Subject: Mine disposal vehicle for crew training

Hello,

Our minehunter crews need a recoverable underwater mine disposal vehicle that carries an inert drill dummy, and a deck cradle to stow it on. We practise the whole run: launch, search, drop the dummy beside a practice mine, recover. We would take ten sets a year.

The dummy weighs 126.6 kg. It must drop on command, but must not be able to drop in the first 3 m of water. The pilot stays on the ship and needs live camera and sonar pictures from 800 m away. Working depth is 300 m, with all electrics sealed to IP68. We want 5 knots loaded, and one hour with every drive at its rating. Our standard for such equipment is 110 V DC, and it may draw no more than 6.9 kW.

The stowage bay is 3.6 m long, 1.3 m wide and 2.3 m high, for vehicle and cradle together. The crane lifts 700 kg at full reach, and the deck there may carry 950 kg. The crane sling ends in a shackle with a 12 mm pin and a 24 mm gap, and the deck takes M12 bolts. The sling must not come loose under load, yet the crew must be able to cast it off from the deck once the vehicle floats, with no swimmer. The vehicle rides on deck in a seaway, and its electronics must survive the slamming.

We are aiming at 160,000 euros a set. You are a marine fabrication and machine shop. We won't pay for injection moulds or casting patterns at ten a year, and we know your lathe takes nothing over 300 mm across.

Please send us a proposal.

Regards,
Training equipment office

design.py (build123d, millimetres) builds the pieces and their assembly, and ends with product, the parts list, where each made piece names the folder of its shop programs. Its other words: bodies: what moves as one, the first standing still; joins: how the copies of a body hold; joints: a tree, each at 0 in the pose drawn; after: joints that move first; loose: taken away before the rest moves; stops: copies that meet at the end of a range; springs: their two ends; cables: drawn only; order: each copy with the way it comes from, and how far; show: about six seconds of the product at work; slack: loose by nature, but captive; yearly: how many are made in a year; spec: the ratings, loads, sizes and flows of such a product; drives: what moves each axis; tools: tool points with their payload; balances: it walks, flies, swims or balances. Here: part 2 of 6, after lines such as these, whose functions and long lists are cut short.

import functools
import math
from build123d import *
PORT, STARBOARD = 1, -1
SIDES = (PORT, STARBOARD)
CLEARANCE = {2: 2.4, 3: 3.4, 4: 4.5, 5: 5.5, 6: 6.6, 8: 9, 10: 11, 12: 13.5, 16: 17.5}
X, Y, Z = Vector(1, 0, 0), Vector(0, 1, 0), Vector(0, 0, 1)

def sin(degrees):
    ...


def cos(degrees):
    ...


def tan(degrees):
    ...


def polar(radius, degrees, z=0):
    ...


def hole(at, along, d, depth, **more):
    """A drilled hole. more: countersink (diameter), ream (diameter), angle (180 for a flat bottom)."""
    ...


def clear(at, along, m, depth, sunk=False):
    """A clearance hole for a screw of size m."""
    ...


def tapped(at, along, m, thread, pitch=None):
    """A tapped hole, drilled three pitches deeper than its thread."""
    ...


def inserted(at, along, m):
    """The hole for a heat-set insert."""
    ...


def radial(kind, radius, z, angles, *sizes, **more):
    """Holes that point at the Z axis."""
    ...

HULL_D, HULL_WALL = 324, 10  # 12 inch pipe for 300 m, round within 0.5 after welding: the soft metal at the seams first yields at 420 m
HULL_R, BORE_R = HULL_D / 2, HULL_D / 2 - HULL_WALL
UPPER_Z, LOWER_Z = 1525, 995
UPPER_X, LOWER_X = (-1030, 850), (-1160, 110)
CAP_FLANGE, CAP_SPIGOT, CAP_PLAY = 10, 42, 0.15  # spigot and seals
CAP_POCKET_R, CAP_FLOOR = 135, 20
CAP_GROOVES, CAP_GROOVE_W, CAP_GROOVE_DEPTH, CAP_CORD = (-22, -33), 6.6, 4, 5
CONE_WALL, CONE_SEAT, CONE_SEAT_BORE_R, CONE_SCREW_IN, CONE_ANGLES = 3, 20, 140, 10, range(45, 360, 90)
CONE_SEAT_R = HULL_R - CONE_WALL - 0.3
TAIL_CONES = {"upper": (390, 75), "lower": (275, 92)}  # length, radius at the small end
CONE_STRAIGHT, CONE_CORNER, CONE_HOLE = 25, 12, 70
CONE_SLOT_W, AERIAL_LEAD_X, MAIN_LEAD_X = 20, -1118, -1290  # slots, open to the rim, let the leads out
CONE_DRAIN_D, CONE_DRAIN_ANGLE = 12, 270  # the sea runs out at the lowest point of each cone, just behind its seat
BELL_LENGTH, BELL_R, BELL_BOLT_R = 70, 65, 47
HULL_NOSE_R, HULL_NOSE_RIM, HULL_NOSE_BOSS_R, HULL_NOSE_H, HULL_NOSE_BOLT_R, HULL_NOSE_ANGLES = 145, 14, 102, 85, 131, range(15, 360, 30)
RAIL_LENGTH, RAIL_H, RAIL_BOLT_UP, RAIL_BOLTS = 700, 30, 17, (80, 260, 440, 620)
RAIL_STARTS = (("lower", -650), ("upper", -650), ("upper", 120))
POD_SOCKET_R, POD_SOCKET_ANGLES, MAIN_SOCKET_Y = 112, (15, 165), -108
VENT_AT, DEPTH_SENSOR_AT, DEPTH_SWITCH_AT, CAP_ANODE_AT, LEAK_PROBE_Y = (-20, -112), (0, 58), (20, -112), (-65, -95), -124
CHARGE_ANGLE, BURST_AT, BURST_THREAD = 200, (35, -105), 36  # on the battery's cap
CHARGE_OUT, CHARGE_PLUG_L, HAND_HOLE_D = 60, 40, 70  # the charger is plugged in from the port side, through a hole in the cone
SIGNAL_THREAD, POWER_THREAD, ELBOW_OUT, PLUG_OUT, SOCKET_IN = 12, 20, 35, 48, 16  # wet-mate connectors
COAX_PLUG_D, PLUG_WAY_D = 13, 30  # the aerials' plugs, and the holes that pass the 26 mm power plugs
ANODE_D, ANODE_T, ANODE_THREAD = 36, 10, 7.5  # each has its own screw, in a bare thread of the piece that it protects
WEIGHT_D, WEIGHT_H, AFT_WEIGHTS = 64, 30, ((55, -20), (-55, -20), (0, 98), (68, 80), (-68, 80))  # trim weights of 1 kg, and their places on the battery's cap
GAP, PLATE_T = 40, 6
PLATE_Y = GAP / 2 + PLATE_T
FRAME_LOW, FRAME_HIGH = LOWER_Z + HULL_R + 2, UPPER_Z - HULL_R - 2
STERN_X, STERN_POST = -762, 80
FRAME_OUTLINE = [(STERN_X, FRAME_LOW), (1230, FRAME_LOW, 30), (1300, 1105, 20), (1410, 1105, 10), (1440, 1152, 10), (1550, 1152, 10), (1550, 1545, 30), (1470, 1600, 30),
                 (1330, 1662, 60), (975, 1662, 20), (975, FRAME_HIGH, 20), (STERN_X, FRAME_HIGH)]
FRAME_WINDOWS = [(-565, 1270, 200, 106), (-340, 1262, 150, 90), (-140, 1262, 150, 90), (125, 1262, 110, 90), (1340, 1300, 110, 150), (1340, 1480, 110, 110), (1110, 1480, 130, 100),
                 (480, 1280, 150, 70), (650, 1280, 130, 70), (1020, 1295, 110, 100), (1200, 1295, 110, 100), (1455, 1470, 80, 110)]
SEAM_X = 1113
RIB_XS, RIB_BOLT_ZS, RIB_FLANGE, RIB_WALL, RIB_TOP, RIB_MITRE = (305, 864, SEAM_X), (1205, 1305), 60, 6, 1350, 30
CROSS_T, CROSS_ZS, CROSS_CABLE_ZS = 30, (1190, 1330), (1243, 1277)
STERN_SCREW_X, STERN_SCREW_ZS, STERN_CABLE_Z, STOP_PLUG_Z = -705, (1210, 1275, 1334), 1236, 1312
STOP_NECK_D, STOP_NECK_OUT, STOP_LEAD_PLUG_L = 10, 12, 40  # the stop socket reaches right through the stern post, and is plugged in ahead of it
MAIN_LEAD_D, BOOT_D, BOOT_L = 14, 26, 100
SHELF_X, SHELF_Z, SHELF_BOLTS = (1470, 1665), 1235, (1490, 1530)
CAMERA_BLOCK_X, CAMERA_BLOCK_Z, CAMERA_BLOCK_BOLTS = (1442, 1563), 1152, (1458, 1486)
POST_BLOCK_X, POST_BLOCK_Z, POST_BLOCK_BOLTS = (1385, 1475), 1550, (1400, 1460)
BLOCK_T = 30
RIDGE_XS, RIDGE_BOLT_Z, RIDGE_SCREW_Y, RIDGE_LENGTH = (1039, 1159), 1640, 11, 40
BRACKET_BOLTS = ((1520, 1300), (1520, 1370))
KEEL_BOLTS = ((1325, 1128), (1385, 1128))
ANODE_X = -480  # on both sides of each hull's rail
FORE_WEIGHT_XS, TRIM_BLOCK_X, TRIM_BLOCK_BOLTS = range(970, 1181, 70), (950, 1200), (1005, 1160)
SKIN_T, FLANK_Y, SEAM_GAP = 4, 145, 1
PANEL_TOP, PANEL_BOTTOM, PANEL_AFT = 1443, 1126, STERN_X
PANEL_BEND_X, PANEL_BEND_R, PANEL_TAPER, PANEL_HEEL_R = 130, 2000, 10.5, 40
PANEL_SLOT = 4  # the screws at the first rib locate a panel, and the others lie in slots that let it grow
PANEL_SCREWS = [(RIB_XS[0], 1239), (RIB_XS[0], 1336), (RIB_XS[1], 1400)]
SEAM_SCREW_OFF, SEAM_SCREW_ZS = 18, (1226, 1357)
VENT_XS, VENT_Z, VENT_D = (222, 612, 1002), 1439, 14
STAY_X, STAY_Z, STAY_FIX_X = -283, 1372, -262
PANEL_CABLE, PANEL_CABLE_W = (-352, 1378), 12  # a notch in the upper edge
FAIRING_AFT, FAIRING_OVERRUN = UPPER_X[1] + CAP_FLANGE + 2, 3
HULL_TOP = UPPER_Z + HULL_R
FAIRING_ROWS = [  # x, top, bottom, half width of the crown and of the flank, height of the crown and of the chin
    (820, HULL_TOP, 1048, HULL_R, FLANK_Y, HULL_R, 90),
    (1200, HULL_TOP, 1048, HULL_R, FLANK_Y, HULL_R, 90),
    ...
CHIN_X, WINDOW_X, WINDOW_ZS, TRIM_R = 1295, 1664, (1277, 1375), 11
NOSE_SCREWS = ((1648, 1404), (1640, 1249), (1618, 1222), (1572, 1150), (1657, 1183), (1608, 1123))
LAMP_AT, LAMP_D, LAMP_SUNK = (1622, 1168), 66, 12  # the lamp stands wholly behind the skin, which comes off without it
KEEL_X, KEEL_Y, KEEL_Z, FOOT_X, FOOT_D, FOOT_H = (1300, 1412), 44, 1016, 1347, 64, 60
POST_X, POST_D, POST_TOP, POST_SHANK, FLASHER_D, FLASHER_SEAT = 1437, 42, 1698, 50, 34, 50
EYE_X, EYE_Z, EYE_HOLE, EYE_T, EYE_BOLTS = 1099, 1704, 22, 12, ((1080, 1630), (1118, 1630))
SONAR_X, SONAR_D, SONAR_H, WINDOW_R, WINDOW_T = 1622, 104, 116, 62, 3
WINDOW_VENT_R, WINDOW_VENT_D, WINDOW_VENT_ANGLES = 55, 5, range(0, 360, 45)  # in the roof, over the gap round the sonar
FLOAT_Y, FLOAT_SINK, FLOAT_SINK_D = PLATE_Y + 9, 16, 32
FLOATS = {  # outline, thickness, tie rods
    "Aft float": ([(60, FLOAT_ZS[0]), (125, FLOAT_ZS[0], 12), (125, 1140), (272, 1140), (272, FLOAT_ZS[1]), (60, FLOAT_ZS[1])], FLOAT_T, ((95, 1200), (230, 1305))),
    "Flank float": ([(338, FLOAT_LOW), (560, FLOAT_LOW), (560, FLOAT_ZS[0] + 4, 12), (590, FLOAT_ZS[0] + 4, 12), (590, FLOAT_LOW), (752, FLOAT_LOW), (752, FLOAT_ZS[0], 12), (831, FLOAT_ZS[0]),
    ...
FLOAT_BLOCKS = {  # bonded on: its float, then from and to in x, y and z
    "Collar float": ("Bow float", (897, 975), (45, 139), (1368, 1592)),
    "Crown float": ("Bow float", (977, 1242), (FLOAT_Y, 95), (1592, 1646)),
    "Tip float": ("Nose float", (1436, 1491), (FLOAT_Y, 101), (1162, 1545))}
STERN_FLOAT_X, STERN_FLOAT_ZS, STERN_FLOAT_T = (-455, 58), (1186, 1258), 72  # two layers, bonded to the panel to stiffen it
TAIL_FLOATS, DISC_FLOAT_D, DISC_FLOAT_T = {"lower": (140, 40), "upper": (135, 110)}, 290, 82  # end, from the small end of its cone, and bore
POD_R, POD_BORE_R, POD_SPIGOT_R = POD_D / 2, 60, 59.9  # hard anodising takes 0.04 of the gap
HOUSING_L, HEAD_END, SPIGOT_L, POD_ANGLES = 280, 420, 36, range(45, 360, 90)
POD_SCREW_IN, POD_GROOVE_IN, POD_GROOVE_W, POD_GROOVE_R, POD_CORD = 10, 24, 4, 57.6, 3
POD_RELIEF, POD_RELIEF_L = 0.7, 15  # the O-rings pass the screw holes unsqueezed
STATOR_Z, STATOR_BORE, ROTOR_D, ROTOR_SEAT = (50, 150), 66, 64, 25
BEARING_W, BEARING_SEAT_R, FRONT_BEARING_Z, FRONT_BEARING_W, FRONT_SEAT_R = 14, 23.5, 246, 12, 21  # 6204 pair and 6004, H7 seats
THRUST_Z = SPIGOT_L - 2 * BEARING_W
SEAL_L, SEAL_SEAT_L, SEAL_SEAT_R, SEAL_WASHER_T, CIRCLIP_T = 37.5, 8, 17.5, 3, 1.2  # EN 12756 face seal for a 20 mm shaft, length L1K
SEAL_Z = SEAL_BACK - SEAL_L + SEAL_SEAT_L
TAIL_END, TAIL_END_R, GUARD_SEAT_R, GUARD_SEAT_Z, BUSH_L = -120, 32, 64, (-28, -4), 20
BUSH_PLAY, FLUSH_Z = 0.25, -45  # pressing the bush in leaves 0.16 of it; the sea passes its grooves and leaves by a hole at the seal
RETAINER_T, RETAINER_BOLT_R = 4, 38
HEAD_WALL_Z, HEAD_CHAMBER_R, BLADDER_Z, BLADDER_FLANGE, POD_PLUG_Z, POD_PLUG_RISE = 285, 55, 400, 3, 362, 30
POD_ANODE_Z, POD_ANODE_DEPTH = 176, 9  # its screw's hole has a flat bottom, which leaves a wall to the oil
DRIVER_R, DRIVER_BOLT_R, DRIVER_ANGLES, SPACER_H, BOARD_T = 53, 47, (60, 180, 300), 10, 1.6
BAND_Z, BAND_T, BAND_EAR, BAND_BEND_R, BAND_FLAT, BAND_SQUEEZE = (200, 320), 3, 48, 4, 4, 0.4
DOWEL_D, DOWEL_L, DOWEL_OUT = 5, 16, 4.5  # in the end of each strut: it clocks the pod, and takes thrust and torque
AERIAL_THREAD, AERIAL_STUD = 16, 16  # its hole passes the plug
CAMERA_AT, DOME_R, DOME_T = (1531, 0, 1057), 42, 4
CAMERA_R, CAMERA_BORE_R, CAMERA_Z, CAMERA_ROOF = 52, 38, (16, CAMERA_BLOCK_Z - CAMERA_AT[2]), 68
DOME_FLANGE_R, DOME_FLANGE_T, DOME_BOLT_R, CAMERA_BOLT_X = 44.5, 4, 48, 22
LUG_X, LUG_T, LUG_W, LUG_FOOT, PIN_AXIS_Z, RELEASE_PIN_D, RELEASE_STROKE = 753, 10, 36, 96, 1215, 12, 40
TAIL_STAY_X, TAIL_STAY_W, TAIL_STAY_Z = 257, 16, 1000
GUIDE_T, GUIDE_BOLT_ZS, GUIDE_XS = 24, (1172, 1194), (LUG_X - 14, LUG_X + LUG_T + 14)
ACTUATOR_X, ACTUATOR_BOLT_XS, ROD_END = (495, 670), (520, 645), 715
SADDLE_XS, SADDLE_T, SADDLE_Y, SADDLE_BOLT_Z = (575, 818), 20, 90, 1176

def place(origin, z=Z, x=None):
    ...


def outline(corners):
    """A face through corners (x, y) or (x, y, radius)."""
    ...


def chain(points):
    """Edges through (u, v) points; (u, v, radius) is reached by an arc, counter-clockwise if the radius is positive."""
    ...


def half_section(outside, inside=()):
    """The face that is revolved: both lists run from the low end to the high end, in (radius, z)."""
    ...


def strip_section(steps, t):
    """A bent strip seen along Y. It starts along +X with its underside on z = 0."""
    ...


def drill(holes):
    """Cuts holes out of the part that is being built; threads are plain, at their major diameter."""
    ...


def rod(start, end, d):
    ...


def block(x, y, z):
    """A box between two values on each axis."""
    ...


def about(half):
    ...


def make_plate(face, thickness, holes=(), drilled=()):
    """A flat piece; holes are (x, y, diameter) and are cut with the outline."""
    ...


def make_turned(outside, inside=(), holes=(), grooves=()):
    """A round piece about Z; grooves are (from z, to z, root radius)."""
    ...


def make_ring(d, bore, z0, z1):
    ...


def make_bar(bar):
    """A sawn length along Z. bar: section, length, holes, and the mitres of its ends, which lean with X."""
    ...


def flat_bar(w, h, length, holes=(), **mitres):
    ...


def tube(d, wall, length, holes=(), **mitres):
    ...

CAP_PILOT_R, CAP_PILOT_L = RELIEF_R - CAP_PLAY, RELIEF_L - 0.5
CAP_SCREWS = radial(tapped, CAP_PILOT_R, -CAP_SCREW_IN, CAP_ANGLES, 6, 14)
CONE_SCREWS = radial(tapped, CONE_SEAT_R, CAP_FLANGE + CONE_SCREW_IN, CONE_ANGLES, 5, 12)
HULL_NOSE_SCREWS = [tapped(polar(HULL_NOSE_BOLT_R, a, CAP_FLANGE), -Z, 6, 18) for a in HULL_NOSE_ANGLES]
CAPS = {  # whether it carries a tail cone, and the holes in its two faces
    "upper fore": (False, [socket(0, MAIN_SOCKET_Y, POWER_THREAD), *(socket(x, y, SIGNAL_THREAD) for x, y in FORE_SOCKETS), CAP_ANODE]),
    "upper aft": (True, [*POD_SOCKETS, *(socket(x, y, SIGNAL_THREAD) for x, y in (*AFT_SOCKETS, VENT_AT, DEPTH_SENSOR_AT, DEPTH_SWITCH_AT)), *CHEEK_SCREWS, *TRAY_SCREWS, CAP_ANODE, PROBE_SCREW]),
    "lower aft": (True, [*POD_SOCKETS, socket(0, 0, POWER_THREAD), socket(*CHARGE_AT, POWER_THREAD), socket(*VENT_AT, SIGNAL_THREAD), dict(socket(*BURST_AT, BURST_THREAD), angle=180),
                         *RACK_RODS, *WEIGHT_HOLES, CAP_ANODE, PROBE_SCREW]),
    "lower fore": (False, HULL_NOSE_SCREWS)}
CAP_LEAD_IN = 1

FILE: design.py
def make_cap(which):
    """z = 0 lies on the end of the hull, and +Z points out of the hull. Two O-rings seal the spigot."""
    cone, holes = CAPS[which]
    spigot, top = BORE_R - CAP_PLAY, CAP_FLANGE + CONE_SEAT
    outside = [(spigot - CAP_LEAD_IN, -CAP_SPIGOT), (spigot, CAP_LEAD_IN - CAP_SPIGOT), (spigot, -CAP_PILOT_L), (CAP_PILOT_R, -CAP_PILOT_L), (CAP_PILOT_R, 0), (HULL_R, 0), (HULL_R, CAP_FLANGE)]
    with BuildPart() as part:
        revolve(half_section(outside + [(CONE_SEAT_R, CAP_FLANGE), (CONE_SEAT_R, top - CAP_LEAD_IN), (CONE_SEAT_R - CAP_LEAD_IN, top)] * cone), Axis.Z)
        add(rod((0, 0, -CAP_SPIGOT), (0, 0, -CAP_FLOOR), 2 * CAP_POCKET_R), mode=Mode.SUBTRACT)
        if cone:
            add(rod((0, 0, CAP_FLANGE), (0, 0, top), 2 * CONE_SEAT_BORE_R), mode=Mode.SUBTRACT)
        for z in CAP_GROOVES:
            revolve(half_section(*([(r, z - CAP_GROOVE_W / 2), (r, z + CAP_GROOVE_W / 2)] for r in (HULL_R, BORE_R - CAP_GROOVE_DEPTH))), Axis.Z, mode=Mode.SUBTRACT)
        drill([*holes, *CAP_SCREWS, *CONE_SCREWS * cone])
    return part.part


def make_upper_fore_cap():
    return make_cap("upper fore")


def make_upper_aft_cap():
    return make_cap("upper aft")


def make_lower_aft_cap():
    return make_cap("lower aft")


def make_lower_fore_cap():
    return make_cap("lower fore")


def ogive(big, small, length, straight, bore, inset):
    """The line of a spun end, inset from its outside: a flat, a corner, a long arc and a straight rim."""
    wide, high = big - small + CONE_CORNER, length - straight - CONE_CORNER
    sweep = (wide ** 2 + high ** 2 - CONE_CORNER ** 2) / (2 * (wide - CONE_CORNER))
    meet = Vector(big - sweep, length - straight) + Vector(sweep - wide, -high).normalized() * (sweep - inset)
    return [(bore / 2, inset), (small - CONE_CORNER, inset), (meet.X, meet.Y, CONE_CORNER - inset), (big - inset, length - straight, sweep - inset), (big - inset, length)]


def tail_line(which, inset):
    length, small = TAIL_CONES[which]
    return ogive(HULL_R, small, length, CONE_STRAIGHT, CONE_HOLE, inset)


def cone_screws(which):
    return radial(clear, HULL_R, TAIL_CONES[which][0] - CONE_SCREW_IN, CONE_ANGLES, 5, 8)


def cone_drain(which):
    return radial(hole, HULL_R, TAIL_CONES[which][0] - CONE_SEAT - CONE_DRAIN_D / 2, [CONE_DRAIN_ANGLE], CONE_DRAIN_D, CONE_WALL + CONE_DRAIN_D / 2)


BELL_SCREWS = [clear(polar(BELL_BOLT_R, a, CONE_WALL), -Z, 5, 6) for a in CONE_ANGLES]
UPPER_CONE_X, LOWER_CONE_X = (ends[0] - CAP_FLANGE - TAIL_CONES[which][0] for ends, which in ((UPPER_X, "upper"), (LOWER_X, "lower")))
CONE_HOLES = {"upper": [*cone_screws("upper"), *cone_drain("upper"), *BELL_SCREWS], "lower": [*cone_screws("lower"), *cone_drain("lower")]}
CONE_SLOTS = {which: [*((a, TAIL_CONES[which][0] - ELBOW_OUT) for a in POD_SOCKET_ANGLES), (90, top)]  # angle, and the z at which the lead passes
              for which, top in (("upper", AERIAL_LEAD_X - UPPER_CONE_X), ("lower", MAIN_LEAD_X - LOWER_CONE_X))}
HAND_HOLE_ANGLE, HAND_HOLE_Z, CONE_CUT_DEPTH = 180 - CHARGE_ANGLE, TAIL_CONES["lower"][0] - CHARGE_OUT, 20


def make_tail_cone(which):
    length = TAIL_CONES[which][0]
    with BuildPart() as part:
        revolve(half_section(tail_line(which, 0), tail_line(which, CONE_WALL)), Axis.Z)
        for angle, z in CONE_SLOTS[which]:
            with BuildSketch(Plane(polar(HULL_R, angle, length), x_dir=Z, z_dir=polar(1, angle))):
                SlotCenterToCenter(2 * (length - z), CONE_SLOT_W)
            extrude(amount=-CONE_CUT_DEPTH, mode=Mode.SUBTRACT)
        drill([*CONE_HOLES[which], *radial(hole, HULL_R, HAND_HOLE_Z, [HAND_HOLE_ANGLE] * (which == "lower"), HAND_HOLE_D, CONE_CUT_DEPTH)])
    return part.part


def make_upper_tail_cone():
    return make_tail_cone("upper")


def make_lower_tail_cone():
    return make_tail_cone("lower")


def make_charge_socket():
    """A right-angle bulkhead socket; its blanking plug points along +X."""
    r = POWER_THREAD / 2 + 3
    with BuildPart() as part:
        revolve(half_section([(POWER_THREAD / 2, -SOCKET_IN), (POWER_THREAD / 2, 0), (r - 1, 0), (r - 1, CHARGE_OUT + r - 3), (r - 3, CHARGE_OUT + r - 1)]), Axis.Z)
        with BuildSketch():
            RegularPolygon(r, 6, major_radius=False)
        extrude(amount=7)
        add(rod((0, 0, CHARGE_OUT), (r + 2, 0, CHARGE_OUT), 2 * r - 6))
        add(rod((r + 2, 0, CHARGE_OUT), (CHARGE_PLUG_L, 0, CHARGE_OUT), 2 * r))
    return part.part


BELL_OUT = [(57, 0), (58, 1), (58, 40), (BELL_R, 56), (BELL_R, BELL_LENGTH - 1), (BELL_R - 1, BELL_LENGTH)]
BELL_IN = [(15, 0), (12, 3), (12, 24), (56, BELL_LENGTH, -50)]
BELL_HOLES = [tapped(polar(BELL_BOLT_R, a), Z, 5, 15) for a in CONE_ANGLES]
HULL_NOSE_OUT = [(HULL_NOSE_R, 0), (HULL_NOSE_R, HULL_NOSE_RIM - 2), (HULL_NOSE_R - 2, HULL_NOSE_RIM), (122, HULL_NOSE_RIM), (HULL_NOSE_BOSS_R + 6, 68), (HULL_NOSE_BOSS_R, 68),
                 (HULL_NOSE_BOSS_R, HULL_NOSE_H - 8), (HULL_NOSE_BOSS_R - 8, HULL_NOSE_H, 8)]
HULL_NOSE_HOLES = [clear((*h["at"][:2], HULL_NOSE_RIM), -Z, 6, HULL_NOSE_RIM + 3) for h in HULL_NOSE_SCREWS]


def make_bell_mouth():
    """The fibre runs out over its flare."""
    return make_turned(BELL_OUT, BELL_IN, BELL_HOLES)


def make_hull_nose():
    return make_turned(HULL_NOSE_OUT, holes=HULL_NOSE_HOLES)


def make_vent_plug():
    return make_turned([(SIGNAL_THREAD / 2, -SOCKET_IN), (SIGNAL_THREAD / 2, 0), (9, 0), (9, 5), (8, 6)])


def make_relief_valve():
    return make_turned([(SIGNAL_THREAD / 2, -SOCKET_IN), (SIGNAL_THREAD / 2, 0), (9, 0), (9, 13), (8, 14)])


def make_fill_valve():
    return make_turned([(SIGNAL_THREAD / 2, -SOCKET_IN), (SIGNAL_THREAD / 2, 0), (9, 0), (9, 6), (5, 6), (5, 13), (4, 14)])


def make_burst_disc():
    r = BURST_THREAD / 2
    return make_turned([(r, -SOCKET_IN), (r, 0), (r + 5, 0), (r + 5, 11), (r + 4, 12)], [(0, -SOCKET_IN), (0, 6), (r - 4, 6), (r - 4, 12)])


def make_anode():
    return make_ring(ANODE_D, CLEARANCE[5], 0, ANODE_T)


def make_trim_weight():
    return make_ring(WEIGHT_D, CLEARANCE[8], 0, WEIGHT_H)


PROBE_L = 34


def make_leak_probe():
    """Its foot reaches past the spigot into the bilge."""
    with BuildPart() as part:
        add(block(about(7), about(7), (0, PROBE_L)))
        add(block(about(7), (3 - BORE_R - LEAK_PROBE_Y, 0), (PROBE_L - 8, PROBE_L)))
        drill([clear((0, 0, 0), Z, 4, PROBE_L + 1)])
    return part.part


def make_depth_sensor():
    return make_turned([(SIGNAL_THREAD / 2, -SOCKET_IN), (SIGNAL_THREAD / 2, 0), (11, 0), (11, 34), (8, 38)])


# ================================================================ frame
def cross_block(ends, bolts, holes=()):
    """A bar that lies along X between the frame plates."""
    return flat_bar(GAP, BLOCK_T, ends[1] - ends[0], [*(clear((GAP / 2, 0, x - ends[0]), -X, 8, GAP + 4) for x in bolts), *holes])


def downward(x, m):
    return clear((0, BLOCK_T / 2, x), -Y, m, BLOCK_T + 4)


SONAR_BOLT_X = 22
SHELF = cross_block(SHELF_X, SHELF_BOLTS, [downward(SONAR_X + s * SONAR_BOLT_X - SHELF_X[0], 6) for s in (-1, 1)])
CAMERA_BLOCK = cross_block(CAMERA_BLOCK_X, CAMERA_BLOCK_BOLTS, [*(downward(CAMERA_AT[0] + s * CAMERA_BOLT_X - CAMERA_BLOCK_X[0], 6) for s in (-1, 1)),
                                                                hole((0, BLOCK_T / 2, CAMERA_AT[0] - CAMERA_BLOCK_X[0]), -Y, 24, BLOCK_T + 9)])
POST_BLOCK = cross_block(POST_BLOCK_X, POST_BLOCK_BOLTS, [downward(POST_X - POST_BLOCK_X[0], 8)])
CROSS_FRAME = flat_bar(CROSS_T, GAP, CROSS_ZS[1] - CROSS_ZS[0], [*(clear((0, GAP / 2, z - CROSS_ZS[0]), -Y, 8, GAP + 4) for z in RIB_BOLT_ZS),
                                                                 *(hole((CROSS_T / 2, 0, z - CROSS_ZS[0]), -X, PLUG_WAY_D, CROSS_T + 2, angle=180) for z in CROSS_CABLE_ZS)])
TRIM_BLOCK = cross_block(TRIM_BLOCK_X, TRIM_BLOCK_BOLTS, [tapped((0, -BLOCK_T / 2, x - TRIM_BLOCK_X[0]), Y, 8, 17) for x in FORE_WEIGHT_XS])
STERN_SCREWS = dict(zip(STERN_SCREW_ZS, (6, 8, 6)))
STERN_POST_BAR = flat_bar(STERN_POST, GAP, FRAME_HIGH - FRAME_LOW, [
    *(tapped((STERN_SCREW_X - STERN_X - STERN_POST / 2, s * GAP / 2, z - FRAME_LOW), -s * Y, m, 2 * m - 1) for z, m in STERN_SCREWS.items() for s in SIDES),
    hole((-STERN_POST / 2, 0, STERN_CABLE_Z - FRAME_LOW), X, PLUG_WAY_D, STERN_POST + 2, angle=180), dict(tapped((-STERN_POST / 2, 0, STOP_PLUG_Z - FRAME_LOW), X, SIGNAL_THREAD, 19, 1.5), depth=STERN_POST + 4)])
RIB_DEPTH = FLANK_Y - SKIN_T - PLATE_Y
RIB_PANEL_HOLES = sorted({(0, z) for x, z in PANEL_SCREWS} | {(s * SEAM_SCREW_OFF, z) for s in (-1, 1) for z in SEAM_SCREW_ZS})
RIB = dict(section=dict(type="channel", w=RIB_DEPTH, h=RIB_FLANGE, wall=RIB_WALL), length=round(RIB_TOP - FRAME_LOW + RIB_DEPTH / 2 * tan(RIB_MITRE)), end=RIB_MITRE, holes=[
    *(tapped((RIB_DEPTH / 2, RIB_FLANGE / 2 + x, z - FRAME_LOW), -X, 6, RIB_WALL + 2.5) for x, z in RIB_PANEL_HOLES),
    *(hole((RIB_DEPTH / 2, RIB_FLANGE / 2, z - FRAME_LOW), -X, 16, RIB_WALL + 6) for z in RIB_BOLT_ZS),
    *(clear((-RIB_DEPTH / 2, RIB_FLANGE / 2, z - FRAME_LOW), X, 8, RIB_WALL + 4) for z in RIB_BOLT_ZS)])
FRAME_SPACER, EYE_SPACER, FLOAT_SPACER = tube(20, 5.5, GAP), tube(20, 5.5, (GAP - EYE_T) / 2), tube(28, 9.5, FLOAT_Y - PLATE_Y + FLOAT_SINK)
RAIL_BOLT_SPOTS = [(start + x, LOWER_Z + HULL_R + RAIL_BOLT_UP if hull == "lower" else UPPER_Z - HULL_R - RAIL_BOLT_UP) for hull, start in RAIL_STARTS for x in RAIL_BOLTS]
BOLT_GROUPS = {  # the M8 bolts through both frame plates, by what they hold
    "rails": RAIL_BOLT_SPOTS,
    "blocks": [(x, z + BLOCK_T / 2) for z, xs in ((SHELF_Z, SHELF_BOLTS), (CAMERA_BLOCK_Z, CAMERA_BLOCK_BOLTS), (POST_BLOCK_Z, POST_BLOCK_BOLTS), (FRAME_LOW, TRIM_BLOCK_BOLTS)) for x in xs],
    "crown": [*((x, RIDGE_BOLT_Z) for x in RIDGE_XS), *EYE_BOLTS],
    "keel": [*KEEL_BOLTS, *((x, z) for x in GUIDE_XS for z in GUIDE_BOLT_ZS), *((x, SADDLE_BOLT_Z) for x in (*SADDLE_XS, TAIL_STAY_X))]}
FRAME_BOLTS = [spot for spots in BOLT_GROUPS.values() for spot in spots]
RIB_BOLTS = [(x, z) for x in RIB_XS for z in RIB_BOLT_ZS]
FLOAT_RODS = [spot for _, _, spots in FLOATS.values() for spot in spots]
STAY_FIX_Z = UPPER_Z - HULL_R - RAIL_BOLT_UP
RAIL_ANODES = [(ANODE_X, LOWER_Z + HULL_R + RAIL_BOLT_UP), (ANODE_X, STAY_FIX_Z)]


def make_frame_plate():
    """It is left bare under the anodes and on the rails. 5052 stands for 5083."""
    with BuildSketch() as side:
        add(outline(FRAME_OUTLINE))
        for x, z, wide, high in FRAME_WINDOWS:
            with Locations((x, z)):
                RectangleRounded(wide, high, 25, mode=Mode.SUBTRACT)
    screws = {8: [*FRAME_BOLTS, *RIB_BOLTS, *BRACKET_BOLTS, *FLOAT_RODS], 6: [(STAY_FIX_X, STAY_FIX_Z), *((x, PIN_AXIS_Z) for x in ACTUATOR_BOLT_XS)], 5: RAIL_ANODES}
    return make_plate(side.sketch, PLATE_T, [*((x, z, CLEARANCE[m]) for m, spots in screws.items() for x, z in spots), *((STERN_SCREW_X, z, CLEARANCE[m]) for z, m in STERN_SCREWS.items())])


def make_sonar_shelf():
    return make_bar(SHELF)


def make_camera_block():
    return make_bar(CAMERA_BLOCK)


def make_post_block():
    return make_bar(POST_BLOCK)


def make_trim_block():
    return make_bar(TRIM_BLOCK)


def make_cross_frame():
    return make_bar(CROSS_FRAME)


def make_stern_post():
    return make_bar(STERN_POST_BAR)


def make_rib():
    """Its outer flange carries the skin, and lets a key through to the bolts in its inner flange."""
    return make_bar(RIB)


def make_frame_spacer():
    return make_bar(FRAME_SPACER)


def make_eye_spacer():
    return make_bar(EYE_SPACER)


def make_float_spacer():
    return make_bar(FLOAT_SPACER)


def make_stop_plug():
    """A through socket with a shorting plug; pulling the plug opens the 12 V loop that holds the battery's isolator shut."""
    neck = [(STOP_NECK_D / 2, -STERN_POST - STOP_NECK_OUT), (STOP_NECK_D / 2, -SOCKET_IN)]
    return make_turned([*neck, (SIGNAL_THREAD / 2, -SOCKET_IN), (SIGNAL_THREAD / 2, 0), (8, 0), (8, 10), (4, 14), (4, 58), (3, 60)])


def make_stop_lead_plug():
    """Its locking sleeve screws on to the neck of the stop socket."""
    return make_turned([(9, 2), (9, STOP_LEAD_PLUG_L - 10), (6, STOP_LEAD_PLUG_L)], holes=[hole((0, 0, 2), Z, STOP_NECK_D, STOP_NECK_OUT - 1)])


def make_cable_boot():
    """It is slit along one side to go over the main cable, and plugs the hole in the stern post."""
    r, seat = MAIN_LEAD_D / 2, PLUG_WAY_D / 2 + 0.3
    return make_turned([(seat - 2, -20), (seat, -17), (seat, 0), (seat + 3, 0), (seat + 3, 4), (BOOT_D / 2, 6), (r + 1.5, BOOT_L)], [(r, -20), (r, BOOT_L)])


def make_forward_eye():
    with BuildSketch() as side:
        add(outline([(-37, -90, 5), (37, -90, 5), (37, -12), (17, 12), (-17, 12), (-37, -12)]))
        Circle(EYE_HOLE / 2 + 10)
    return make_plate(side.sketch, EYE_T, [(0, 0, EYE_HOLE), *((x - EYE_X, z - EYE_Z, CLEARANCE[8]) for x, z in EYE_BOLTS)])


# ================================================================ nose fairing
def between(rows, s):
    """The row at fraction s of the way, on curves that pass through the given rows and never overshoot them."""
    steps = [math.hypot(b[0] - a[0], max(abs(v - u) for u, v in zip(a[1:], b[1:]))) for a, b in zip(rows, rows[1:])]
    rates = [[(v - u) / h for u, v in zip(a, b)] for a, b, h in zip(rows, rows[1:], steps)]
    slopes = [rates[0], *([2 * p * q / (p + q) if p * q > 0 else 0 for p, q in zip(a, b)] for a, b in zip(rates, rates[1:])), rates[-1]]
    k, s = 0, s * sum(steps)
    while k < len(steps) - 1 and s > steps[k]:
        s, k = s - steps[k], k + 1
    t, h = s / steps[k], steps[k]
    return [(1 + 2 * t) * (1 - t) ** 2 * a + t * (1 - t) ** 2 * h * p + t * t * (3 - 2 * t) * b + t * t * (t - 1) * h * q
            for a, b, p, q in zip(rows[k], rows[k + 1], slopes[k], slopes[k + 1])]


def skin_point(s, t):
    """The port side at station s. t runs down over the crown (0 to 1), a hollow blend (to 2), the flat flank (to 3) and the chin (to 4)."""
    x, top, bottom, crown, flank, high, low = between(FAIRING_ROWS, s)
    crown, flank = crown + FAIRING_OVERRUN, flank + FAIRING_OVERRUN
    leave = math.acos((crown + flank) / 2 / crown)
    y0, z0 = crown * math.cos(leave), top - high * (1 + math.sin(leave))
    z1 = z0 - 2 * (y0 - flank) * high / crown / math.tan(leave)
    if t <= 1:
        y, z = crown * math.sin(t * (math.pi / 2 + leave)), top - high * (1 - math.cos(t * (math.pi / 2 + leave)))
    elif t <= 2:
        y, z = flank + (y0 - flank) * (2 - t) ** 2, z0 + (z1 - z0) * (t - 1)
    elif t <= 3:
        y, z = flank, z1 + (bottom + low - z1) * (t - 2)
    else:
        y, z = flank * cos(90 * (t - 3)), bottom + low * (1 - sin(90 * (t - 3)))
    return Vector(x, y - FAIRING_OVERRUN, z)


def skin_normal(s, t, step=1e-5):
    along = X if s in (0, 1) else skin_point(s + step, t) - skin_point(s - step, t)
    return along.cross(skin_point(s, t + step) - skin_point(s, t - step)).normalized()


def halve(test, low, high):
    """The value between low and high at which test turns true."""
    for _ in range(36):
        low, high = (low, (low + high) / 2) if test((low + high) / 2) else ((low + high) / 2, high)
    return low


@functools.cache
def skin_spot(x, z=None, y=None):
    """Point and outward normal of the port side, at height z or, on the crown, at y."""
    s = halve(lambda s: skin_point(s, 0).X > x, 0, 1)
    t = halve(lambda t: skin_point(s, t).Y > y, 0, 0.5) if z is None else halve(lambda t: skin_point(s, t).Z < z, 0, 4)
    return skin_point(s, t), skin_normal(s, t)


@functools.cache
def fairing_body(wall):
    """The port half of the nose as a solid, wall inside its outer face; it runs a little past the centre plane."""
    ribs, stations = [], 36
    for i in range(stations + 1):
        runs = [[skin_point(i / stations, k + j / n) - skin_normal(i / stations, k + j / n) * wall for j in range(n + 1)] for k, n in enumerate((10, 3, 1, 8))]
        corners = [runs[-1][-1], runs[-1][-1] - Y * 10, runs[0][0] - Y * 10, runs[0][0]]
        ribs.append(Wire([*(Edge.make_spline(run, parameters=list(range(len(run)))) for run in runs), *(Edge.make_line(a, b) for a, b in zip(corners, corners[1:]))]))
    return Solid.make_loft(ribs)


def handed(v, side):
    return Vector(v.X, side * v.Y, v.Z)


def skin_hole(side, m, x, z=None, y=None):
    at, normal = skin_spot(x, z, y)
    return clear(handed(at, side), -handed(normal, side), m, SKIN_T + 4)


def fairing_holes(side):
    return {"seam": [skin_hole(side, 6, SEAM_X + SEAM_SCREW_OFF, z) for z in SEAM_SCREW_ZS], "nose": [skin_hole(side, 4, x, z) for x, z in NOSE_SCREWS],
            "ridge": [skin_hole(side, 5, x, y=RIDGE_SCREW_Y) for x in RIDGE_XS]}


FAIRING_TRIM = [(FAIRING_AFT, PANEL_TOP + SEAM_GAP), (SEAM_X + SEAM_GAP, PANEL_TOP + SEAM_GAP, TRIM_R), (SEAM_X + SEAM_GAP, PANEL_BOTTOM), (CHIN_X, PANEL_BOTTOM, TRIM_R), (CHIN_X, 1000),
                (1750, 1000), (1750, WINDOW_ZS[0]), (WINDOW_X, WINDOW_ZS[0], TRIM_R), (WINDOW_X, WINDOW_ZS[1], TRIM_R), (1750, WINDOW_ZS[1]), (1750, 1750), (FAIRING_AFT, 1750)]
EYE_SLOT, KEEL_R, FAIRING_PLAY = (86, EYE_T + 4, 4), 30, 2


def make_fairing(side):
    """Formed over a plug, then trimmed for the panel, the sonar window, the lamp, the eye, the post, the keel and the camera."""
    lamp, axis = skin_spot(*LAMP_AT)
    with BuildPart() as part:
        add(fairing_body(0))
        add(fairing_body(SKIN_T), mode=Mode.SUBTRACT)
        extrude(Plane.XZ.offset(-SEAM_GAP / 2) * outline(FAIRING_TRIM), HULL_D, dir=Y, mode=Mode.INTERSECT)
        with BuildSketch(Plane.XY.offset(1600)):
            with Locations((EYE_X, 0)):
                RectangleRounded(*EYE_SLOT)
            with Locations((POST_X, 0)):
                Circle(POST_D / 2 + FAIRING_PLAY)
        extrude(amount=100, mode=Mode.SUBTRACT)
        with BuildSketch(Plane.XY.offset(1000)):
            with Locations((KEEL_X[1] + FAIRING_PLAY - 100, 0)):
                RectangleRounded(200, 2 * (KEEL_Y + FAIRING_PLAY), KEEL_R + FAIRING_PLAY)
            with Locations((CAMERA_AT[0], 0)):
                Circle(CAMERA_R + FAIRING_PLAY)
        extrude(amount=140, mode=Mode.SUBTRACT)
        add(rod(lamp + axis * 5, lamp - axis * 30, LAMP_D + FAIRING_PLAY), mode=Mode.SUBTRACT)
        drill([h for holes in fairing_holes(PORT).values() for h in holes])
        if side == STARBOARD:
            mirror(about=Plane.XZ, mode=Mode.REPLACE)
    return part.part


def make_port_fairing():
    return make_fairing(PORT)


def make_starboard_fairing():
    return make_fairing(STARBOARD)


BOSS_UNDER = SKIN_T + 0.4


def ridge_holes():
    at, normal = skin_spot(RIDGE_XS[0], y=RIDGE_SCREW_Y)
    return [inserted(handed(at - normal * (SKIN_T + 0.15), s) - Vector(RIDGE_XS[0], 0, RIDGE_BOLT_Z), -handed(normal, s), 5) for s in SIDES]


def make_ridge_block():
    """Carries the two halves of the fairing where they meet."""
    top, edge = HULL_TOP - SKIN_T - 0.15 - RIDGE_BOLT_Z, GAP / 2
    with BuildPart() as part:
        extrude(Plane.YZ * Face(Wire(chain([(-edge, -14), (edge, -14), (edge, top - 1.6), (-edge, top - 1.6, 125), (-edge, -14)]))), RIDGE_LENGTH / 2, dir=X, both=True)
        drill([clear((0, edge, 0), -Y, 8, GAP + 2), *ridge_holes()])
    return part.part


LAMP_BEZEL, LAMP_BODY_D, LAMP_BACK, LAMP_NECK, LAMP_STUD, LAMP_FLATS = LAMP_SUNK + 12, 40, 46, 24, 12, 60  # the hole for its neck passes its plug
BRACKET_T, BRACKET_BASE, BRACKET_SPINE = 8, ((1494, 1556), (1272, 1415)), (1532, 34)
BRACKET_ARM_D, BRACKET_KNEE_D, BRACKET_BOSS_D = 18, 24, 12


def bracket_holes(side):
    spots = [skin_spot(x, z) for x, z in NOSE_SCREWS]
    return [inserted(handed(at - normal * BOSS_UNDER, side), -handed(normal, side), 4) for at, normal in spots]


BUSH_PITCH, BUSH_GLUE = 1.5, 0.3
BUSHES = {"Foot bush": (10, 16, 22), "Aerial bush": (AERIAL_THREAD, 21, AERIAL_STUD), "Lamp bush": (LAMP_NECK, 30, LAMP_STUD)}  # bonded into printed pieces: thread, outside, length


def make_bush(name):
    """Its mouth lies at z = 0."""
    thread, d, length = BUSHES[name]
    return make_turned([(d / 2, -length), (d / 2, 0)], [(thread / 2, -length), (thread / 2, 0)])


def bush_seat(name, at, along):
    return hole(at, along, BUSHES[name][1] + BUSH_GLUE, BUSHES[name][2] + 1)


def lamp_hole(side):
    lamp, axis = skin_spot(*LAMP_AT)
    return bush_seat("Lamp bush", handed(lamp - axis * LAMP_BACK, side), -handed(axis, side))

def make_nose_bracket(side):
    """Holds the lamp, and reaches out to the six small screws of the fairing."""
    lamp, axis = skin_spot(*LAMP_AT)
    middle, spine_y = (BRACKET_SPINE[0] + BRACKET_BASE[0][1]) / 2, PLATE_Y + BRACKET_SPINE[1]
    knee, cup = Vector(middle, spine_y - BRACKET_KNEE_D / 2 - 0.5, 1244), lamp - axis * LAMP_BACK
    arms = [(Vector(middle, PLATE_Y + 12, 1404), BRACKET_ARM_D), (knee, BRACKET_ARM_D), *[(cup, BRACKET_BOSS_D - 1)] * 4]
    with BuildPart() as part:
        add(block(BRACKET_BASE[0], (PLATE_Y, PLATE_Y + BRACKET_T), BRACKET_BASE[1]))
        add(block((BRACKET_SPINE[0], BRACKET_BASE[0][1]), (PLATE_Y, spine_y), BRACKET_BASE[1]))
        add(rod(lamp - axis * (LAMP_BEZEL + 2), lamp - axis * (LAMP_BACK + 4), LAMP_BODY_D + 9))
        add(rod(lamp - axis * LAMP_BACK, lamp - axis * (LAMP_BACK + LAMP_STUD), LAMP_NECK + 14))
        add(rod(knee - Z * 14, knee + Z * 40, BRACKET_KNEE_D - 1))
        add(rod(knee, cup + Y * 8, BRACKET_KNEE_D - 3))
        for (x, z), (root, d) in zip(NOSE_SCREWS, arms):
            at, normal = skin_spot(x, z)
            add(rod(at - normal * BOSS_UNDER, at - normal * (17 + d / 2), BRACKET_BOSS_D))
            add(rod(at - normal * 16, root, d))
        add(rod(lamp, lamp - axis * LAMP_BACK, LAMP_BODY_D + 1), mode=Mode.SUBTRACT)
        add(rod(lamp, lamp - axis * (LAMP_BEZEL + 1), LAMP_D + 1), mode=Mode.SUBTRACT)
        drill([lamp_hole(PORT), *bracket_holes(PORT), *(clear((x, PLATE_Y, z), Y, 8, BRACKET_T + 1) for x, z in BRACKET_BOLTS)])
        if side == STARBOARD:
            mirror(about=Plane.XZ, mode=Mode.REPLACE)
    return part.part


def make_port_nose_bracket():
    return make_nose_bracket(PORT)


def make_starboard_nose_bracket():
    return make_nose_bracket(STARBOARD)


def make_lamp():
    """A spanner takes it by the flats on its bezel."""
    r = LAMP_D / 2
    with BuildPart() as part:
        revolve(half_section([(LAMP_NECK / 2, -LAMP_BACK - LAMP_STUD), (LAMP_NECK / 2, -LAMP_BACK), (LAMP_BODY_D / 2, -LAMP_BACK), (LAMP_BODY_D / 2, -LAMP_BEZEL), (r, -LAMP_BEZEL),
                              (r, -LAMP_SUNK - 1), (r - 1, -LAMP_SUNK), (r - 5, -LAMP_SUNK), (r - 5, -LAMP_SUNK - 1.5)]), Axis.Z)
        add([block((s * LAMP_FLATS / 2, s * LAMP_D), about(r), (-LAMP_BEZEL, -LAMP_SUNK - 3)) for s in (-1, 1)], mode=Mode.SUBTRACT)
    return part.part


KEEL_HOLES = [bush_seat("Foot bush", (FOOT_X, 0, KEEL_Z), Z)]


def make_keel_boss():
    """The vehicle's front foot; its tongue lies between the frame plates."""
    with BuildPart() as part:
        with BuildSketch(Plane.XY.offset(KEEL_Z)):
            add(outline([(KEEL_X[0], -KEEL_Y, 8), (KEEL_X[1], -KEEL_Y, KEEL_R), (KEEL_X[1], KEEL_Y, KEEL_R), (KEEL_X[0], KEEL_Y, 8)]))
        extrude(amount=FRAME_OUTLINE[2][1] - KEEL_Z - 2)
        fillet(part.faces().sort_by(Axis.Z)[0].edges(), 5)
        add(block((KEEL_X[0] + 8, KEEL_X[1] - 8), about(GAP / 2), (KEEL_Z + 10, KEEL_BOLTS[0][1] + 18)))
        drill([*KEEL_HOLES, *(clear((x, GAP / 2, z), -Y, 8, GAP + 2) for x, z in KEEL_BOLTS)])
    return part.part


def make_rubber_foot():
    return make_turned([(FOOT_D / 2 - 3, -FOOT_H), (FOOT_D / 2, 3 - FOOT_H), (FOOT_D / 2, 0), (5, 0), (5, 19)])


POST_L = POST_TOP - POST_BLOCK_Z - BLOCK_T
POST_OUT = [(GAP / 2 - 2, 0), (GAP / 2 - 1, 1), (GAP / 2 - 1, POST_SHANK), (POST_D / 2, POST_SHANK + 2), (POST_D / 2, POST_L - 1), (POST_D / 2 - 1, POST_L)]
POST_IN = [(0, POST_L - FLASHER_SEAT), (FLASHER_D / 2 + 0.1, POST_L - FLASHER_SEAT), (FLASHER_D / 2 + 0.1, POST_L - 0.5), (FLASHER_D / 2 + 0.6, POST_L)]
POST_HOLES = [tapped((0, 0, 0), Z, 8, 18), *radial(tapped, POST_D / 2, POST_L - 20, [180], 4, 6)]


def make_nose_post():
    return make_turned(POST_OUT, [(0, 0), *POST_IN], POST_HOLES)


def make_flasher():
    return make_turned([(FLASHER_D / 2, 0), (FLASHER_D / 2, FLASHER_SEAT + 12), (1, FLASHER_SEAT + 29, FLASHER_D / 2)])


SONAR_HOLES = [*(tapped((s * SONAR_BOLT_X, 0, 0), Z, 6, 13) for s in (-1, 1)), *(tapped((s * 30, 0, SONAR_H), -Z, 4, 9) for s in (-1, 1))]


def make_sonar():
    return make_turned([(SONAR_D / 2, 0), (SONAR_D / 2, SONAR_H), (8, SONAR_H), (8, SONAR_H + 26)], holes=SONAR_HOLES)


WINDOW_HOLES = [clear((*h["at"][:2], SONAR_H + WINDOW_T), -Z, 4, WINDOW_T + 2) for h in SONAR_HOLES[2:]]
WINDOW_VENTS = [hole(polar(WINDOW_VENT_R, a, SONAR_H + WINDOW_T), -Z, WINDOW_VENT_D, WINDOW_T + 3) for a in WINDOW_VENT_ANGLES]
WINDOW_OUT = [(WINDOW_R, 3), (WINDOW_R, SONAR_H), (WINDOW_R - WINDOW_T, SONAR_H + WINDOW_T)]
WINDOW_IN = [(WINDOW_R - WINDOW_T, 3), (WINDOW_R - WINDOW_T, SONAR_H - 1), (WINDOW_R - WINDOW_T - 1, SONAR_H), (10, SONAR_H), (10, SONAR_H + WINDOW_T)]


def make_sonar_window():
    """Solid polyethylene, which passes sound nearly as the sea does. It floods from below, and the air leaves by the vents."""
    return make_turned(WINDOW_OUT, WINDOW_IN, [*WINDOW_HOLES, *WINDOW_VENTS])


# ================================================================ side panels
PANEL_SLANT_X, PANEL_SLANT_Y = PANEL_BEND_X - PANEL_BEND_R * sin(PANEL_TAPER), FLANK_Y - PANEL_BEND_R * (1 - cos(PANEL_TAPER))
PANEL_SLANT = (PANEL_SLANT_Y - PLATE_Y - SKIN_T - PANEL_HEEL_R * (1 - cos(PANEL_TAPER))) / sin(PANEL_TAPER)
PANEL_HEEL_X = PANEL_SLANT_X - PANEL_SLANT * cos(PANEL_TAPER) - PANEL_HEEL_R * sin(PANEL_TAPER)
PANEL_STEPS = [SEAM_X - SEAM_GAP - PANEL_BEND_X, (PANEL_TAPER, PANEL_BEND_R - SKIN_T), PANEL_SLANT, (-PANEL_TAPER, PANEL_HEEL_R), PANEL_HEEL_X - PANEL_AFT]


def panel_y(x):
    """Half the width of the middle body."""
    run = min(max(PANEL_BEND_X - x, 0), PANEL_BEND_X - PANEL_SLANT_X)
    return max(FLANK_Y - PANEL_BEND_R + math.sqrt(PANEL_BEND_R ** 2 - run ** 2) - max(PANEL_SLANT_X - x, 0) * tan(PANEL_TAPER), PLATE_Y + SKIN_T)


def panel_lean(x):
    return math.degrees(math.asin(min(max(PANEL_BEND_X - x, 0) / PANEL_BEND_R, sin(PANEL_TAPER)))) * (x > PANEL_HEEL_X)


def hull_reach(x):
    """How far from its axis a hull meets the inside of the panel, with a seam."""
    return math.sqrt((HULL_R + 1.5) ** 2 - (panel_y(x) - SKIN_T) ** 2)


def panel_hole(side, x, z, m):
    lean = panel_lean(x)
    return hole((x, side * panel_y(x), z), (sin(lean), -side * cos(lean), 0), CLEARANCE[m], SKIN_T + 1, slot=PANEL_SLOT * (x != RIB_XS[0]))


def panel_holes(side):
    screws = [*PANEL_SCREWS, *((SEAM_X - SEAM_SCREW_OFF, z) for z in SEAM_SCREW_ZS)]
    return {"screws": [panel_hole(side, x, z, 6) for x, z in screws], "stay": [panel_hole(side, STAY_X, STAY_Z, 5)],
            "stern": [panel_hole(side, STERN_SCREW_X, z, m) for z, m in STERN_SCREWS.items()]}


PANEL_NOTCHES = [*((x, VENT_Z, VENT_D) for x in VENT_XS), (*PANEL_CABLE, PANEL_CABLE_W)]


def panel_side_view():
    """Its upper and lower edges follow the hulls aft."""
    heel = round(PANEL_HEEL_X) + 10
    top = [(x, min(UPPER_Z - hull_reach(x), PANEL_TOP - SEAM_GAP)) for x in (heel, -520, -380, -250, -120, 0, PANEL_BEND_X)]
    bottom = [(x, LOWER_Z + hull_reach(x)) for x in (-290, -480, heel)]
    with BuildSketch() as view:
        with BuildLine():
            for k in (0, 2, 4):
                ThreePointArc(*top[k:k + 3])
            Polyline(top[-1], (SEAM_X - SEAM_GAP, top[-1][1]), (SEAM_X - SEAM_GAP, PANEL_BOTTOM), (-230, PANEL_BOTTOM), bottom[0])
            ThreePointArc(*bottom)
            Polyline(bottom[-1], (PANEL_AFT - 4, bottom[-1][1] + 1), (PANEL_AFT - 4, top[0][1] - 1), top[0])
        make_face()
        fillet(view.vertices().group_by(Axis.X)[-1].sort_by(Axis.Y)[-1], TRIM_R - 2 * SEAM_GAP)
    return view.face()


def make_panel(side):
    """It is bent back astern, to lie on the frame under the three stern screws."""
    with BuildPart() as part:
        extrude(place((SEAM_X - SEAM_GAP, FLANK_Y, UPPER_Z), -Y, -X) * strip_section(PANEL_STEPS, SKIN_T), UPPER_Z - LOWER_Z, dir=-Z)
        extrude(Plane.XZ * panel_side_view(), HULL_D, dir=Y, mode=Mode.INTERSECT)
        for h in (h for holes in panel_holes(PORT).values() for h in holes):
            with BuildSketch(Plane(h["at"], x_dir=Z, z_dir=h["along"]).offset(-1)):
                SlotOverall(h["d"] + h["slot"], h["d"], rotation=90) if h["slot"] else Circle(h["d"] / 2)
            extrude(amount=SKIN_T + 2, mode=Mode.SUBTRACT)
        for x, z, wide in PANEL_NOTCHES:
            with BuildSketch(Plane((x, panel_y(x), z + 15), x_dir=Z, z_dir=polar(1, panel_lean(x) - 90)).offset(-1)):
                SlotCenterToCenter(30, wide)
            extrude(amount=SKIN_T + 2, mode=Mode.SUBTRACT)
        if side == STARBOARD:
            mirror(about=Plane.XZ, mode=Mode.REPLACE)
    return part.part


def make_port_panel():
    return make_panel(PORT)


def make_starboard_panel():
    return make_panel(STARBOARD)


def stay_holes(side):
    h = panel_holes(side)["stay"][0]
    return [inserted(Vector(h["at"]) + Vector(h["along"]) * SKIN_T, h["along"], 5)]


def make_stay(side):
    """Carries a panel half way along its taper."""
    ends, inset = (STAY_X - 12, STAY_FIX_X + 12), SKIN_T / cos(PANEL_TAPER)
    with BuildPart() as part:
        with BuildSketch(Plane.XY.offset(STAY_FIX_Z - 12)):
            Polygon((ends[0], PLATE_Y), (ends[1], PLATE_Y), *((x, panel_y(x) - inset) for x in ends[::-1]), align=None)
        extrude(amount=STAY_Z - STAY_FIX_Z + 21)
        add(rod((ends[0] - 1, 0, UPPER_Z), (ends[1] + 1, 0, UPPER_Z), HULL_D + 4), mode=Mode.SUBTRACT)
        drill([clear((STAY_FIX_X, PLATE_Y, STAY_FIX_Z), Y, 6, 9), hole((STAY_FIX_X, FLANK_Y, STAY_FIX_Z), -Y, 13, FLANK_Y - PLATE_Y - 8), *stay_holes(PORT)])
        if side == STARBOARD:
            mirror(about=Plane.XZ, mode=Mode.REPLACE)
    return part.part


def make_port_stay():
    return make_stay(PORT)


def make_starboard_stay():
    return make_stay(STARBOARD)


# ================================================================ buoyancy
def make_float(name):
    """Closed-cell PVC foam of 250 kg/m3, rated for 300 m; each tie rod's nut lies in a pocket, and both faces have one so that it fits either side."""
    corners, thickness, rods = FLOATS[name]
    with BuildPart() as part:
        extrude(outline(corners), thickness)
        for x, y in rods:
            drill([hole((x, y, 0), Z, 10, thickness + 1), hole((x, y, 0), Z, FLOAT_SINK_D, FLOAT_SINK), hole((x, y, thickness), -Z, FLOAT_SINK_D, FLOAT_SINK)])
    return part.part


def make_aft_float():
    return make_float("Aft float")


def make_flank_float():
    return make_float("Flank float")


def make_bow_float():
    return make_float("Bow float")


def make_nose_float():
    return make_float("Nose float")


SHOULDER_FLOAT, CORE_FLOAT = flat_bar(84, 210, 32, end=30), flat_bar(115, 182, GAP - 1)


def stern_float_plan():
    """Its outer face follows the panel, and its inner one has a groove for the lead of the vertical thruster."""
    (aft, fore), x, sweep = STERN_FLOAT_X, PANEL_CABLE[0], PANEL_BEND_R - SKIN_T
    slant = (PANEL_SLANT_X + SKIN_T * sin(PANEL_TAPER), PANEL_SLANT_Y - SKIN_T * cos(PANEL_TAPER))
    groove = [(x - 12, PLATE_Y), (x - 12, PLATE_Y + 12), (x, PLATE_Y + 24, -12), (x + 12, PLATE_Y + 12, -12), (x + 12, PLATE_Y)]
    return Face(Wire(chain([(aft, PLATE_Y), *groove, (fore, PLATE_Y), (fore, FLANK_Y - PANEL_BEND_R + math.sqrt(sweep ** 2 - (PANEL_BEND_X - fore) ** 2)), (*slant, sweep),
                            (aft, slant[1] - (slant[0] - aft) * tan(PANEL_TAPER)), (aft, PLATE_Y)])))


def make_stern_float():
    return make_plate(stern_float_plan(), STERN_FLOAT_T)


def make_shoulder_float():
    """A wedge between a float and the upper hull."""
    return make_bar(SHOULDER_FLOAT)


FLOAT_BARS = {name: flat_bar(*(high - low for low, high in spans)) for name, (_, *spans) in FLOAT_BLOCKS.items()}


def make_core_float():
    return make_bar(CORE_FLOAT)


def make_collar_float():
    return make_bar(FLOAT_BARS["Collar float"])


def make_crown_float():
    return make_bar(FLOAT_BARS["Crown float"])


def make_tip_float():
    return make_bar(FLOAT_BARS["Tip float"])


def make_disc_float():
    """One notch passes over the main plug and its cable, and the other leaves room for fingers round the charge socket."""
    with BuildSketch() as face:
        Circle(DISC_FLOAT_D / 2)
        for angle, wide, end in ((90, TAIL_FLOATS["lower"][1], 0), (HAND_HOLE_ANGLE, HAND_HOLE_D, POD_SOCKET_R + 10)):
            with Locations(polar(HULL_R, angle)):
                SlotCenterToCenter(2 * (HULL_R - end), wide, rotation=angle, mode=Mode.SUBTRACT)
    return make_plate(face.sketch, DISC_FLOAT_T)


def tail_float_line(which):
    """It follows the inside of its tail cone."""
    _, _, _, (big, z_big, sweep), _ = tail_line(which, CONE_WALL + 0.1)
    return [(big - sweep + math.sqrt(sweep ** 2 - (z_big - z) ** 2), z, *[sweep] * k) for k, z in enumerate((14, TAIL_FLOATS[which][0]))]


def make_cone_float(which):
    return make_turned(tail_float_line(which), [(TAIL_FLOATS[which][1] / 2, p[1]) for p in tail_float_line(which)])


def make_tail_float():
    return make_cone_float("lower")


def make_upper_tail_float():
    """Its bore passes the fibre and the key for the screws of the bell mouth."""
    return make_cone_float("upper")


# ================================================================ main thruster
def pod_groove(z):
    return (z - POD_GROOVE_W / 2, z + POD_GROOVE_W / 2, POD_GROOVE_R)


def pod_screws(z):
    return radial(clear, POD_R, z, POD_ANGLES, 5, POD_R - POD_BORE_R + 3, sunk=True)


HEAD_START = HOUSING_L - SPIGOT_L
HOUSING_OUT = [(POD_R - 0.5, 0), (POD_R, 0.5), (POD_R, HOUSING_L - 0.5), (POD_R - 0.5, HOUSING_L)]
POD_MOUTH, POD_PILOT_R = [(POD_BORE_R + POD_RELIEF + 0.5, 0), (POD_BORE_R + POD_RELIEF, 0.5), (POD_BORE_R + POD_RELIEF, POD_RELIEF_L), (POD_BORE_R, POD_RELIEF_L + 3)], POD_SPIGOT_R + POD_RELIEF
HOUSING_IN = [*POD_MOUTH, (POD_BORE_R, STATOR_Z[1]), (56, STATOR_Z[1]), (56, HEAD_START - 4), (POD_BORE_R, HEAD_START - 4), *((r, HOUSING_L - z) for r, z in POD_MOUTH[::-1])]
HOUSING_SCREWS = [*pod_screws(POD_SCREW_IN), *pod_screws(HOUSING_L - POD_SCREW_IN)]
SPOT_R = POD_R - 2.5
ANODE_SPOT = hole((POD_R, 0, POD_ANODE_Z), -X, ANODE_D + 1, POD_R - SPOT_R, angle=180)
ANODE_HOLE = dict(tapped((SPOT_R, 0, POD_ANODE_Z), -X, 5, ANODE_THREAD), depth=POD_ANODE_DEPTH, angle=180)
HOUSING_HOLES = [*HOUSING_SCREWS, *radial(hole, POD_R, sum(BAND_Z) / 2, about(POD_PLUG_RISE), DOWEL_D + 0.2, DOWEL_OUT + 0.5, angle=180),  # one blind dowel hole for each side
                 ANODE_SPOT, ANODE_HOLE]
GUARD_ANGLES = (0, 120, 240)
TAIL_OUT = [(TAIL_END_R - 1, TAIL_END), (TAIL_END_R, TAIL_END + 1), (GUARD_SEAT_R, GUARD_SEAT_Z[0] - 4), (GUARD_SEAT_R, GUARD_SEAT_Z[1]), (POD_R, GUARD_SEAT_Z[1]), (POD_R, 0),
            (POD_PILOT_R, 0), (POD_PILOT_R, POD_RELIEF_L - 1), (POD_SPIGOT_R, POD_RELIEF_L), (POD_SPIGOT_R, SPIGOT_L - 2), (POD_SPIGOT_R - 1, SPIGOT_L)]
TAIL_IN = [(12, TAIL_END), (11.5, TAIL_END + 0.5), (11.5, TAIL_END + BUSH_L), (10.5, TAIL_END + BUSH_L), (10.5, SEAL_Z - SEAL_SEAT_L), (SEAL_SEAT_R, SEAL_Z - SEAL_SEAT_L), (SEAL_SEAT_R, SEAL_Z - 1),
           (SEAL_SEAT_R + 1, SEAL_Z + 1), (20.5, SEAL_Z + 1), (20.5, THRUST_Z), (BEARING_SEAT_R, THRUST_Z), (BEARING_SEAT_R, SPIGOT_L - 0.5), (BEARING_SEAT_R + 0.5, SPIGOT_L)]
RETAINER_HOLES = [tapped(polar(RETAINER_BOLT_R, a + 45, SPIGOT_L), -Z, 4, 10) for a in POD_ANGLES]
GUARD_SCREW_Z = sum(GUARD_SEAT_Z) / 2
TAIL_HOLES = [*radial(tapped, POD_PILOT_R, POD_SCREW_IN, POD_ANGLES, 5, 9), *RETAINER_HOLES, *radial(tapped, GUARD_SEAT_R, GUARD_SCREW_Z, GUARD_ANGLES, 4, 11),
              *radial(hole, GUARD_SEAT_R, FLUSH_Z, [180], 5, GUARD_SEAT_R - 8)]
HEAD_OUT = [(POD_SPIGOT_R - 1, HEAD_START), (POD_SPIGOT_R, HEAD_START + 2), (POD_SPIGOT_R, HOUSING_L - POD_RELIEF_L), (POD_PILOT_R, HOUSING_L - POD_RELIEF_L + 1), (POD_PILOT_R, HOUSING_L),
            (POD_R, HOUSING_L), (POD_R, HEAD_END - 0.5), (POD_R - 0.5, HEAD_END)]
HEAD_IN = [(FRONT_SEAT_R + 0.5, HEAD_START), (FRONT_SEAT_R, HEAD_START + 0.5), (FRONT_SEAT_R, FRONT_BEARING_Z + FRONT_BEARING_W + 3), (18, FRONT_BEARING_Z + FRONT_BEARING_W + 3), (18, HEAD_WALL_Z),
           (HEAD_CHAMBER_R, HEAD_WALL_Z), (HEAD_CHAMBER_R, BLADDER_Z), (POD_BORE_R, BLADDER_Z), (POD_BORE_R, HEAD_END - 1), (POD_BORE_R + 1, HEAD_END)]
BLEED_Z, FILL_Z, WIRE_HOLE_R, AIR_HOLE_R = 333, 391, 36, 51
DRIVER_HOLES = [tapped(polar(DRIVER_BOLT_R, a, HEAD_WALL_Z), -Z, 3, 10) for a in DRIVER_ANGLES]
HEAD_SPOTS = [(POD_PLUG_Z, 32, POWER_THREAD), (BLEED_Z, 22, SIGNAL_THREAD), (FILL_Z, 22, SIGNAL_THREAD)]  # connector, bleed plug and fill valve: z, spot face, thread
HEAD_HOLES = [*radial(tapped, POD_PILOT_R, HOUSING_L - POD_SCREW_IN, POD_ANGLES, 5, 9), *pod_screws(HEAD_END - POD_SCREW_IN), *DRIVER_HOLES,
              hole(polar(WIRE_HOLE_R, 180, HEAD_START), Z, 12, HEAD_WALL_Z - HEAD_START + 6), hole((AIR_HOLE_R, 0, HEAD_START), Z, 6, HEAD_WALL_Z - HEAD_START + 3),
              *(tapped((SPOT_R, 0, z), -X, thread, 17, 1.5) for z, _, thread in HEAD_SPOTS)]
NOSE_START = BLADDER_Z + BLADDER_FLANGE
